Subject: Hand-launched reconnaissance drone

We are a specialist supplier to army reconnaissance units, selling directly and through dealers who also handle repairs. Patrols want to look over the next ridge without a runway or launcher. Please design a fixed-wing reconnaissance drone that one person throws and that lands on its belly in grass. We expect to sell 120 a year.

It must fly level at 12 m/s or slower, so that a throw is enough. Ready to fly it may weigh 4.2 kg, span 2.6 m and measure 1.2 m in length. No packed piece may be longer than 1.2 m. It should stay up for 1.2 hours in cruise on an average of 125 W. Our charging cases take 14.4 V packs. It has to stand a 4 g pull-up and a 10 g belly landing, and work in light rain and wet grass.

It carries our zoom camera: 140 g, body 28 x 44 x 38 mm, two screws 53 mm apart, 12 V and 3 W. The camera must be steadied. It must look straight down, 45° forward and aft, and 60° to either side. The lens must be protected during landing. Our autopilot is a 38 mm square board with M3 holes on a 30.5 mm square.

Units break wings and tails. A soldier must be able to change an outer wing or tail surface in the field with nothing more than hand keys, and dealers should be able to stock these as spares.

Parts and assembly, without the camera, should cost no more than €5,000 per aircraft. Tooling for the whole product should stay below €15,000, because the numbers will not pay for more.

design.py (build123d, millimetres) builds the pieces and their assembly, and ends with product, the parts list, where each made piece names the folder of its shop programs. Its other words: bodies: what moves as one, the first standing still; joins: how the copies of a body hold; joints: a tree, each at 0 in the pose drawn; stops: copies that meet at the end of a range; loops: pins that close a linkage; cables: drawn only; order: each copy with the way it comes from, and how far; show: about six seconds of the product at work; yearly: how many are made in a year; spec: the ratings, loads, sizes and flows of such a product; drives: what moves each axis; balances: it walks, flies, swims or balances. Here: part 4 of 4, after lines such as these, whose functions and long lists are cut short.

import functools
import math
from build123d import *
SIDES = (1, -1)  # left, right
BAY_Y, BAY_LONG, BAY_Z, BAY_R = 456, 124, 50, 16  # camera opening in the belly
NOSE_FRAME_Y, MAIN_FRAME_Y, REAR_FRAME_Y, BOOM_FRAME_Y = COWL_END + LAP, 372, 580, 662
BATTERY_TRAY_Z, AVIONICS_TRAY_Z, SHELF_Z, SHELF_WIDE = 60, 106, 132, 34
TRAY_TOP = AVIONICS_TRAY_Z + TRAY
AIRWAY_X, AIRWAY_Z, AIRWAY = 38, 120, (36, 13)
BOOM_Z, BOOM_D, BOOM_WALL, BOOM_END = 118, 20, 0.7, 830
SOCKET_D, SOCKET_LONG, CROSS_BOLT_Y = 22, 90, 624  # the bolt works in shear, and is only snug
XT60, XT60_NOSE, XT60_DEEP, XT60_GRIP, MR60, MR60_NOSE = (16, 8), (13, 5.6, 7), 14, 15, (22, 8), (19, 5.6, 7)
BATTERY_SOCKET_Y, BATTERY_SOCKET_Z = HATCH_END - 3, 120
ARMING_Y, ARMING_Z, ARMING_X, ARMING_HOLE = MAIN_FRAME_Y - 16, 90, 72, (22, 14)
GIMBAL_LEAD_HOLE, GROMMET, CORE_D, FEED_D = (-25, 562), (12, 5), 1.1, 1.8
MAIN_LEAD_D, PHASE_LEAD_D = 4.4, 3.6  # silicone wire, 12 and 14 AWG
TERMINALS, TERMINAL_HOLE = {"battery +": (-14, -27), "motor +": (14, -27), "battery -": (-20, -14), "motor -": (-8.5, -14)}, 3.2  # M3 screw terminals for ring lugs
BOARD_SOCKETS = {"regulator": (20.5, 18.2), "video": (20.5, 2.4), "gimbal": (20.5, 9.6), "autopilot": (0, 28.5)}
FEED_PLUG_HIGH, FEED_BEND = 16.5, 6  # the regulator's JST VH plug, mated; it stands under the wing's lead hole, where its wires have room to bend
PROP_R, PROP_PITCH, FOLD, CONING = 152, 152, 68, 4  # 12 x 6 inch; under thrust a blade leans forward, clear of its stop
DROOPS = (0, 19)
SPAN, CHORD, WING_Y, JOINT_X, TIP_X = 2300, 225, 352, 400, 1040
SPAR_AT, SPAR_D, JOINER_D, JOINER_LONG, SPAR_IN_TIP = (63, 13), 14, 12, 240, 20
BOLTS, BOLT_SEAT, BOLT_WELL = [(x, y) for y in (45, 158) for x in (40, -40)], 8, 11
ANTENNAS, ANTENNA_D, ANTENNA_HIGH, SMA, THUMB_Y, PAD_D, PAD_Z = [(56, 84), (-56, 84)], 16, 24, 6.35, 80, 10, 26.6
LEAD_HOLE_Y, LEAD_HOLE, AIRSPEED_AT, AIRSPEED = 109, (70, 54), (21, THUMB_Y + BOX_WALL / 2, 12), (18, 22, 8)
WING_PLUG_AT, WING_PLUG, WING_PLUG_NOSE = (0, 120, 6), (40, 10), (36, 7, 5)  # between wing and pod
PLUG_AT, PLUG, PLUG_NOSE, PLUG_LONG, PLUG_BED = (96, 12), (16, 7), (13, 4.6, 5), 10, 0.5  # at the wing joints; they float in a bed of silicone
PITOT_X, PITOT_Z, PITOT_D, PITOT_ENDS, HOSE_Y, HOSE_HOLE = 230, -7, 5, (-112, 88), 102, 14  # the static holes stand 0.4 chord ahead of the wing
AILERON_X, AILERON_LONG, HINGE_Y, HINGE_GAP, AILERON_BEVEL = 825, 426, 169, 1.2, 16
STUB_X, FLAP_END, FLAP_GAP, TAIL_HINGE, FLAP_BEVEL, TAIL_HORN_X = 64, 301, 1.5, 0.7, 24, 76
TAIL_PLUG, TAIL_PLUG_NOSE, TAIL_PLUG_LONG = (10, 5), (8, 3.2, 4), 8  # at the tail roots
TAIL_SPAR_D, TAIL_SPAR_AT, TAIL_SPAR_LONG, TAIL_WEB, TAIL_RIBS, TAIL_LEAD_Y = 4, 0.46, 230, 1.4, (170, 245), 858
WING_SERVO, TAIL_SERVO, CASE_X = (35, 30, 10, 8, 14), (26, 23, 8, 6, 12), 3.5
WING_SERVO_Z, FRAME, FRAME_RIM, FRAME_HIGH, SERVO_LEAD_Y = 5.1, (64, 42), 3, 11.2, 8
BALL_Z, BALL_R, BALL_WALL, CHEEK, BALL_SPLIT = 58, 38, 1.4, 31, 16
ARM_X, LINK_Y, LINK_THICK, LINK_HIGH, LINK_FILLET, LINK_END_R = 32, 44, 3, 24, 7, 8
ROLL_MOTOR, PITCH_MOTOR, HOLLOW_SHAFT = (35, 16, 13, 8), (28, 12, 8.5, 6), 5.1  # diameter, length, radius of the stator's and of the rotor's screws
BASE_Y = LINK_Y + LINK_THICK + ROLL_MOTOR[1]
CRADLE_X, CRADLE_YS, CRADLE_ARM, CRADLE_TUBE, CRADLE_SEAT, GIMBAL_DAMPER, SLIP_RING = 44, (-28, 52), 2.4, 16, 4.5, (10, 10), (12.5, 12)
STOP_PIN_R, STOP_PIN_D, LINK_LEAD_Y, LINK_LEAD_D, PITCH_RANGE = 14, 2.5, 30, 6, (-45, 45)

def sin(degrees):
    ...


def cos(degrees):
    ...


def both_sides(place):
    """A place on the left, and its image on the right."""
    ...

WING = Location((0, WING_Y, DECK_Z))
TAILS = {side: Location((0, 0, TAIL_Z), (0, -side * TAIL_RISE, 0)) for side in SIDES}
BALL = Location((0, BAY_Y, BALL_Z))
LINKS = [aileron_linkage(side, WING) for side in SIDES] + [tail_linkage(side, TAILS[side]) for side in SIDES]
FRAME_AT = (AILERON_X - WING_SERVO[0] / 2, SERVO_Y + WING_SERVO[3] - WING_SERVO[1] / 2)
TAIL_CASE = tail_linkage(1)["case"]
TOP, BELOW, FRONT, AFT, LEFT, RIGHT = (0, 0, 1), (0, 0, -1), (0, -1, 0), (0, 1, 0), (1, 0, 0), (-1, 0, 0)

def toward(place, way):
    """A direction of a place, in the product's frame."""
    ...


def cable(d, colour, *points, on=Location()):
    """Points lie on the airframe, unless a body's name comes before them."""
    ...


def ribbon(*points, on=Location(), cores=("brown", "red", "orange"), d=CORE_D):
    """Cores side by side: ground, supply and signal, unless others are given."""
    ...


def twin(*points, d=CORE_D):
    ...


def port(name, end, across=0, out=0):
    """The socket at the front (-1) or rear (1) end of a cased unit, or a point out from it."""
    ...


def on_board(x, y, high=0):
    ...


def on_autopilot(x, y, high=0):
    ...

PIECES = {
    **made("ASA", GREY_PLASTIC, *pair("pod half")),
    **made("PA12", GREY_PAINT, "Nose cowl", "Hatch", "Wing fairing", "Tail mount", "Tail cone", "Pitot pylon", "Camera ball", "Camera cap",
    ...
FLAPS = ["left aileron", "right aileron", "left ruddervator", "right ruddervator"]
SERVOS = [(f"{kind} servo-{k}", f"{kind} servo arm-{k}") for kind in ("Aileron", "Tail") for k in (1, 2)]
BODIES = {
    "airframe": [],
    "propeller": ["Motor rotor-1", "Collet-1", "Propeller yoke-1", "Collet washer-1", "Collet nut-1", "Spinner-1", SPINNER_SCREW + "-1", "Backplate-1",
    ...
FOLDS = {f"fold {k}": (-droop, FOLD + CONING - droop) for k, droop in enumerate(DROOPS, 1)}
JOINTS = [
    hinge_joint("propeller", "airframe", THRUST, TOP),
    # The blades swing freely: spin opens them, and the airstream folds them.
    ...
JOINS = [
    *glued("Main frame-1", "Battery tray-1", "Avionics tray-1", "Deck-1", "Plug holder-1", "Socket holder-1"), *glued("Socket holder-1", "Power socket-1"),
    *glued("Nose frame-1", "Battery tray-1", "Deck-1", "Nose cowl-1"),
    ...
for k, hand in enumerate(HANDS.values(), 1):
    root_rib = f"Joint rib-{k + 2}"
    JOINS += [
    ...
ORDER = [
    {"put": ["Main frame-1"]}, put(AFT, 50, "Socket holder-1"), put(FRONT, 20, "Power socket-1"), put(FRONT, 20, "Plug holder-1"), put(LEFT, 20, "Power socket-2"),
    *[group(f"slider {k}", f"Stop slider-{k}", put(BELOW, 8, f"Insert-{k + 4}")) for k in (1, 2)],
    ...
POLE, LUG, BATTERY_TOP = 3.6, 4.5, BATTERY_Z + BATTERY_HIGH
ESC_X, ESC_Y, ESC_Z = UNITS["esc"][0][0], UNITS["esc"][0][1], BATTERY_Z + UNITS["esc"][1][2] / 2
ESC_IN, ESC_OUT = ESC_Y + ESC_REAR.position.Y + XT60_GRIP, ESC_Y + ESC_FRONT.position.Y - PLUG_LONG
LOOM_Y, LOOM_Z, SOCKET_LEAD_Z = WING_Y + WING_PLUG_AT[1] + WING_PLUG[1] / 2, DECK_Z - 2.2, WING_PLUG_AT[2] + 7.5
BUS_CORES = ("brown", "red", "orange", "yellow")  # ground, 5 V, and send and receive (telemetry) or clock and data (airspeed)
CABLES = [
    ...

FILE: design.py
    *[cable(MAIN_LEAD_D, colour, *[(x, y, BATTERY_SOCKET_Z) for y in (BATTERY_SOCKET_Y + XT60_DEEP, MAIN_FRAME_Y - 8, MAIN_FRAME_Y + 6)], *rest)
      for x, colour, rest in ((POLE, "red", [(-1, 391, 119), on_board(*TERMINALS["battery +"], LUG)]),
                              (-POLE, "black", [(-9, 389, 123), (-19, 401, 124.5), on_board(*TERMINALS["battery -"], LUG)]))],
    cable(MAIN_LEAD_D, "red", on_board(*TERMINALS["motor +"], LUG), (27, 388, 121), (33, MAIN_FRAME_Y, AIRWAY_Z), (37, 360, 108), (44, 358, 94), (ARMING_X - XT60_DEEP, ARMING_Y + POLE, ARMING_Z)),
    cable(MAIN_LEAD_D, "red", (ARMING_X - XT60_DEEP, ARMING_Y - POLE, ARMING_Z), (47, 345, ARMING_Z - 2), (44, 325, 78), (ESC_X, ESC_IN + 15, ESC_Z - POLE), (ESC_X, ESC_IN, ESC_Z - POLE)),
    cable(MAIN_LEAD_D, "black", on_board(*TERMINALS["motor -"], LUG), (4, 407, 124), (30, 399, 125), (46, 386, 122), (50, MAIN_FRAME_Y, AIRWAY_Z), (51, 335, 104),
          (ESC_X, ESC_IN + 15, ESC_Z + POLE + 2), (ESC_X, ESC_IN, ESC_Z + POLE)),
    *[cable(PHASE_LEAD_D, colour, (ESC_X, ESC_OUT, ESC_Z - 6 * k), (44, 180, 80 - 5 * k), (32, NOSE_FRAME_Y, 98 - 4 * k), (27, 95, 103 - 4 * k), (26, 68, 102 - 4 * k), (23.5, 58, 102 - 4 * k), (17.5, 53, 102 - 4 * k))
      for k, colour in ((-1, "red"), (0, "yellow"), (1, "black"))],
    cable(1.6, "white", (ESC_X, 269, 88), (44, 300, 96), (30, 345, 117), (25, MAIN_FRAME_Y, 123), (22, 400, 129.5), (12, 450, 128), on_autopilot(8, -16)),
    cable(2.4, "black", on_board(*BOARD_SOCKETS["autopilot"], 1), on_board(0, 37, 11), on_autopilot(0, -16)),
    *twin(*[Vector(on_board(*BOARD_SOCKETS["regulator"], FEED_PLUG_HIGH)) + Vector(1 - cos(a), 0, sin(a)) * FEED_BEND for a in range(0, 151, 30)],
          (34, 446, 129), (37, 439, 121), (39, 427, 117), (47, 422, 114), port("regulator", -1, 0, 8), port("regulator", -1), d=FEED_D),
    *twin(port("regulator", 1), port("regulator", 1, -4, 9), (32, 485, 123), on_autopilot(16, -8), d=FEED_D),
    *twin(on_board(*BOARD_SOCKETS["video"], 1), (27, 433, 123), (32, 448, 120), (38, 475, 115), (50, 498, 114), port("video", -1, 4)),
    *twin(on_board(*BOARD_SOCKETS["gimbal"], 1), (26, 439, 123), (29, 448, 122), (27, 490, 115), (22, 514, 114), port("gimbal", -1, 5)),
    *ribbon(port("telemetry", 1), port("telemetry", 1, 4, 8), (-30, 488, 123), on_autopilot(-16, -8), cores=BUS_CORES),
    *ribbon(port("receiver", -1), port("receiver", -1, 3, 8), (-30, 500, 122), on_autopilot(-16, 2)),
    cable(1.6, "black", port("gimbal", -1), (0, 520, 114), (0, 513, 122), on_autopilot(0, 16)),
    cable(1.6, "yellow", port("gimbal", -1, 2), (10, 520, 118), (30, 512, 119), (42, 513, 116), port("video", -1, -3)),
    cable(1.6, "black", port("gnss", -1), (-12, 600, 138), (-25, 593, 133), (-27, REAR_FRAME_Y, 122), (-20, 540, 121), (-12, 515, 123), on_autopilot(-9, 16)),
    cable(3.6, "black", (0, LOOM_Y, LOOM_Z), (1, 510, 131), (2, 548, 130), (-10, 561, 129), (-22, 548, 127), (-22, 520, 126), on_autopilot(-16, 9)),
    cable(1.8, "brown", (12, LOOM_Y, LOOM_Z), (11, 510, 131), (11, 556, 130), (24, 570, 126), (36, 556, 124), (40, 538, 123), (46, 524, TRAY_TOP + 10)),
    cable(1.8, "brown", (-12, LOOM_Y, LOOM_Z), (-12, 500, 132), (-12, 530, 132), (-24, 542, 131), (-33, 530, 125), (-35, 505, 125), (-48, 476, TRAY_TOP + 10)),
    *[cable(1.8, "brown", (side * ANTENNAS[0][0], ANTENNAS[0][1], PAD_Z - 9), (side * 55, 89, 11), (side * BOLTS[0][0], 95, 11), (side * 18, 102, 9), (side * 12, LOOM_Y - WING_Y - WING_PLUG[1], SOCKET_LEAD_Z), on=WING)
      for side in SIDES],
    *ribbon((AIRSPEED_AT[0] - AIRSPEED[1] / 2 - 2, AIRSPEED_AT[1] + AIRSPEED[2] / 2, AIRSPEED_AT[2]), (1, 92, 12), (0, LOOM_Y - WING_Y - WING_PLUG[1], SOCKET_LEAD_Z), on=WING, cores=BUS_CORES),

    *sum([ribbon((side * WING_PLUG[0] / 2, WING_PLUG_AT[1], SOCKET_LEAD_Z), (side * 28, 116, 14), (side * 38, 104, 14.5), (side * 62, 100, 14), (side * 110, 98, 12), (side * 300, *PLUG_AT),
                 (side * (JOINT_X - PLUG_LONG), *PLUG_AT), on=WING) for side in SIDES], []),
    *sum([ribbon((side * (JOINT_X + PLUG_LONG), *PLUG_AT), (side * 500, 100, 11), (side * 700, FRAME_AT[1] + SERVO_LEAD_Y, 10), (side * 750, FRAME_AT[1] + SERVO_LEAD_Y, 9),
            (side * (AILERON_X - CASE_X - WING_SERVO[0]), FRAME_AT[1] + SERVO_LEAD_Y, WING_SERVO_Z), on=WING) for side in SIDES], []),
    *sum([ribbon(on_autopilot(side * 4, 16), (side * 4, 518, 125), (side * 3, 555, 120), (side * 3, REAR_FRAME_Y, BOOM_Z + 2), (side * 3, CROSS_BOLT_Y, BOOM_Z + 4), (side * 3, 700, BOOM_Z + 2),
            (side * 3, BOOM_END - 20, BOOM_Z), (side * 4, BOOM_END + 4, BOOM_Z), *[(TAILS[side] * Pos(side * x, y)).position for x, y in ((34, 853), (46, TAIL_LEAD_Y), (STUB_X - TAIL_PLUG_LONG, TAIL_LEAD_Y))])
          for side in SIDES], []),
    *sum([ribbon(*[(TAILS[side] * Pos(side * x, y)).position for x, y in ((STUB_X + TAIL_PLUG_LONG, TAIL_LEAD_Y), (80, TAIL_LEAD_Y + 3))],
            *[both_sides(TAILS[1] * TAIL_CASE * Pos(x, y))[k].position for x, y in ((0, -12), (17, -12), (TAIL_SERVO[0] - 2.5, -9.5), (TAIL_SERVO[0] - 1, -TAIL_SERVO[3]))])
          for k, side in enumerate(SIDES)], []),
    *[cable(2.4, "white", (PITOT_X + 1.3 * k, PITOT_ENDS[1], PITOT_Z), (PITOT_X + 1.3 * k, 97, -5), (PITOT_X + 1.3 * k, HOSE_Y + k, 2), (PITOT_X - 12, 107 + 1.3 * k, 10), (190, 107 + 1.3 * k, 10),
            (62, 107 + 1.3 * k, 10), (38, 106 + 1.3 * k, 10), (26 - 1.3 * k, 100 + k, 13), (24 - 2 * k, AIRSPEED_AT[1] + AIRSPEED[2], 14), on=WING) for k in SIDES],  # pitot and static hoses
    cable(2, "black", port("gimbal", 1, -3), (-8, 560, 113), (-19, 561, 116), *[(GIMBAL_LEAD_HOLE[0], GIMBAL_LEAD_HOLE[1] - 1.3, z) for z in (TRAY_TOP + 2, AVIONICS_TRAY_Z - 3)],
          (-27, 540, 74), (-25, 520, 63), (-ROLL_MOTOR[0] / 2, BAY_Y + BASE_Y - 2, BALL_Z)),
    cable(2.4, "black", port("gimbal", 1, 3), (-4, 563, 113), (-18, 564, 117), *[(GIMBAL_LEAD_HOLE[0], GIMBAL_LEAD_HOLE[1] + 1.1, z) for z in (TRAY_TOP + 2, AVIONICS_TRAY_Z - 3)],
          (-17, 558, 78), (-6, 548, 61), (-4, BAY_Y + BASE_Y + LINK_THICK + SLIP_RING[1], BALL_Z)),
    *[cable(1.2, "black", "camera roll", (side * 0.7, BASE_Y - 6, 0), (side * 0.8, LINK_Y + 2, 0), (side * 4, LINK_Y - 3, 1), (side * 12, LINK_Y - 3.5, 3), (side * 26, LINK_LEAD_Y + 3, 0),
            (side * (ARM_X + 2), LINK_LEAD_Y, 0), (side * (ARM_X + 6.5), LINK_LEAD_Y - 6, 0), *rest, on=BALL)
      for side, rest in ((1, [(39, 12, 0), (38, 3, 0), (ARM_X, 0, 0)]), (-1, [(-41.5, 12, 0), (-41.5, 3, 0), (-36, 0, 0), (-26, 0, 0), "camera pitch", (-14, 0, 0)]))],
]

product = {
    "name": "Fixed-wing V-tail reconnaissance drone",
    "yearly": 120,
    "pieces": PIECES,
    "bodies": BODIES,
    "joins": JOINS,
    "joints": JOINTS,
    "loops": [{"between": [f"{flap} rod", flap], "at": link["horn"].position, "axis": toward(link["horn"], LEFT)} for flap, link in zip(FLAPS, LINKS)],
    "stops": [{"joint": f"fold {k}", "at": angle, "between": [f"Propeller blade-{k}", "Propeller yoke-1"]} for k in (1, 2) for angle in FOLDS[f"fold {k}"]],
    "drives": [{"joint": "propeller", "by": ["Motor stator-1", "Motor rotor-1"], "rated": 0.4, "peak": 0.48, "speed": 60000},
               *[{"joint": flap, "by": servo, "rated": 0.4, "peak": 0.8, "speed": 200} for flap, servo in zip(FLAPS, SERVOS[:2])],
               *[{"joint": flap, "by": servo, "rated": 0.12, "peak": 0.3, "speed": 500} for flap, servo in zip(FLAPS[2:], SERVOS[2:])],
               {"joint": "camera roll", "by": ["Roll motor stator-1", "Roll motor rotor-1"], "rated": 0.03, "peak": 0.08, "speed": 90},
               {"joint": "camera pitch", "by": ["Pitch motor stator-1", "Pitch motor rotor-1"], "rated": 0.02, "peak": 0.04, "speed": 90}],
    "balances": True,
    "cables": CABLES,
    "order": ORDER,
    "show": [{"move": {"propeller": 360, "fold 1": FOLD, "fold 2": FOLD - DROOPS[1]}, "seconds": 0.6, "steady": True},
             {"move": {"propeller": 1080, "left ruddervator": 20, "right ruddervator": 20, "camera pitch": PITCH_RANGE[1]}, "seconds": 1.2, "steady": True},
             {"move": {"propeller": 2160, "left aileron": 20, "right aileron": -12, "left ruddervator": -20, "camera roll": 60, "camera pitch": 0}, "seconds": 1.2, "steady": True},
             {"move": {"propeller": 3240, "left aileron": -12, "right aileron": 20, "left ruddervator": 20, "right ruddervator": -20, "camera roll": -60, "camera pitch": PITCH_RANGE[0]},
              "seconds": 1.2, "steady": True},
             {"move": {"propeller": 4320, **dict.fromkeys(FLAPS, 0), "camera roll": -180, "camera pitch": 0}, "seconds": 1.4, "steady": True},
             {"move": {"fold 1": 0, "fold 2": -DROOPS[1]}, "seconds": 0.6}],
    "spec": {"size": [SPAN, 1090, None], "grams": 3200, "volts": 14.4, "watts": 125, "run_hours": 1.2,
             "loads": [{"on": f"Panel spar-{k}", "newtons": 42, "way": TOP, "at": (WING * Pos(side * 740, *SPAR_AT)).position} for k, side in enumerate(SIDES, 1)]},  # a panel's lift at 4 g
}
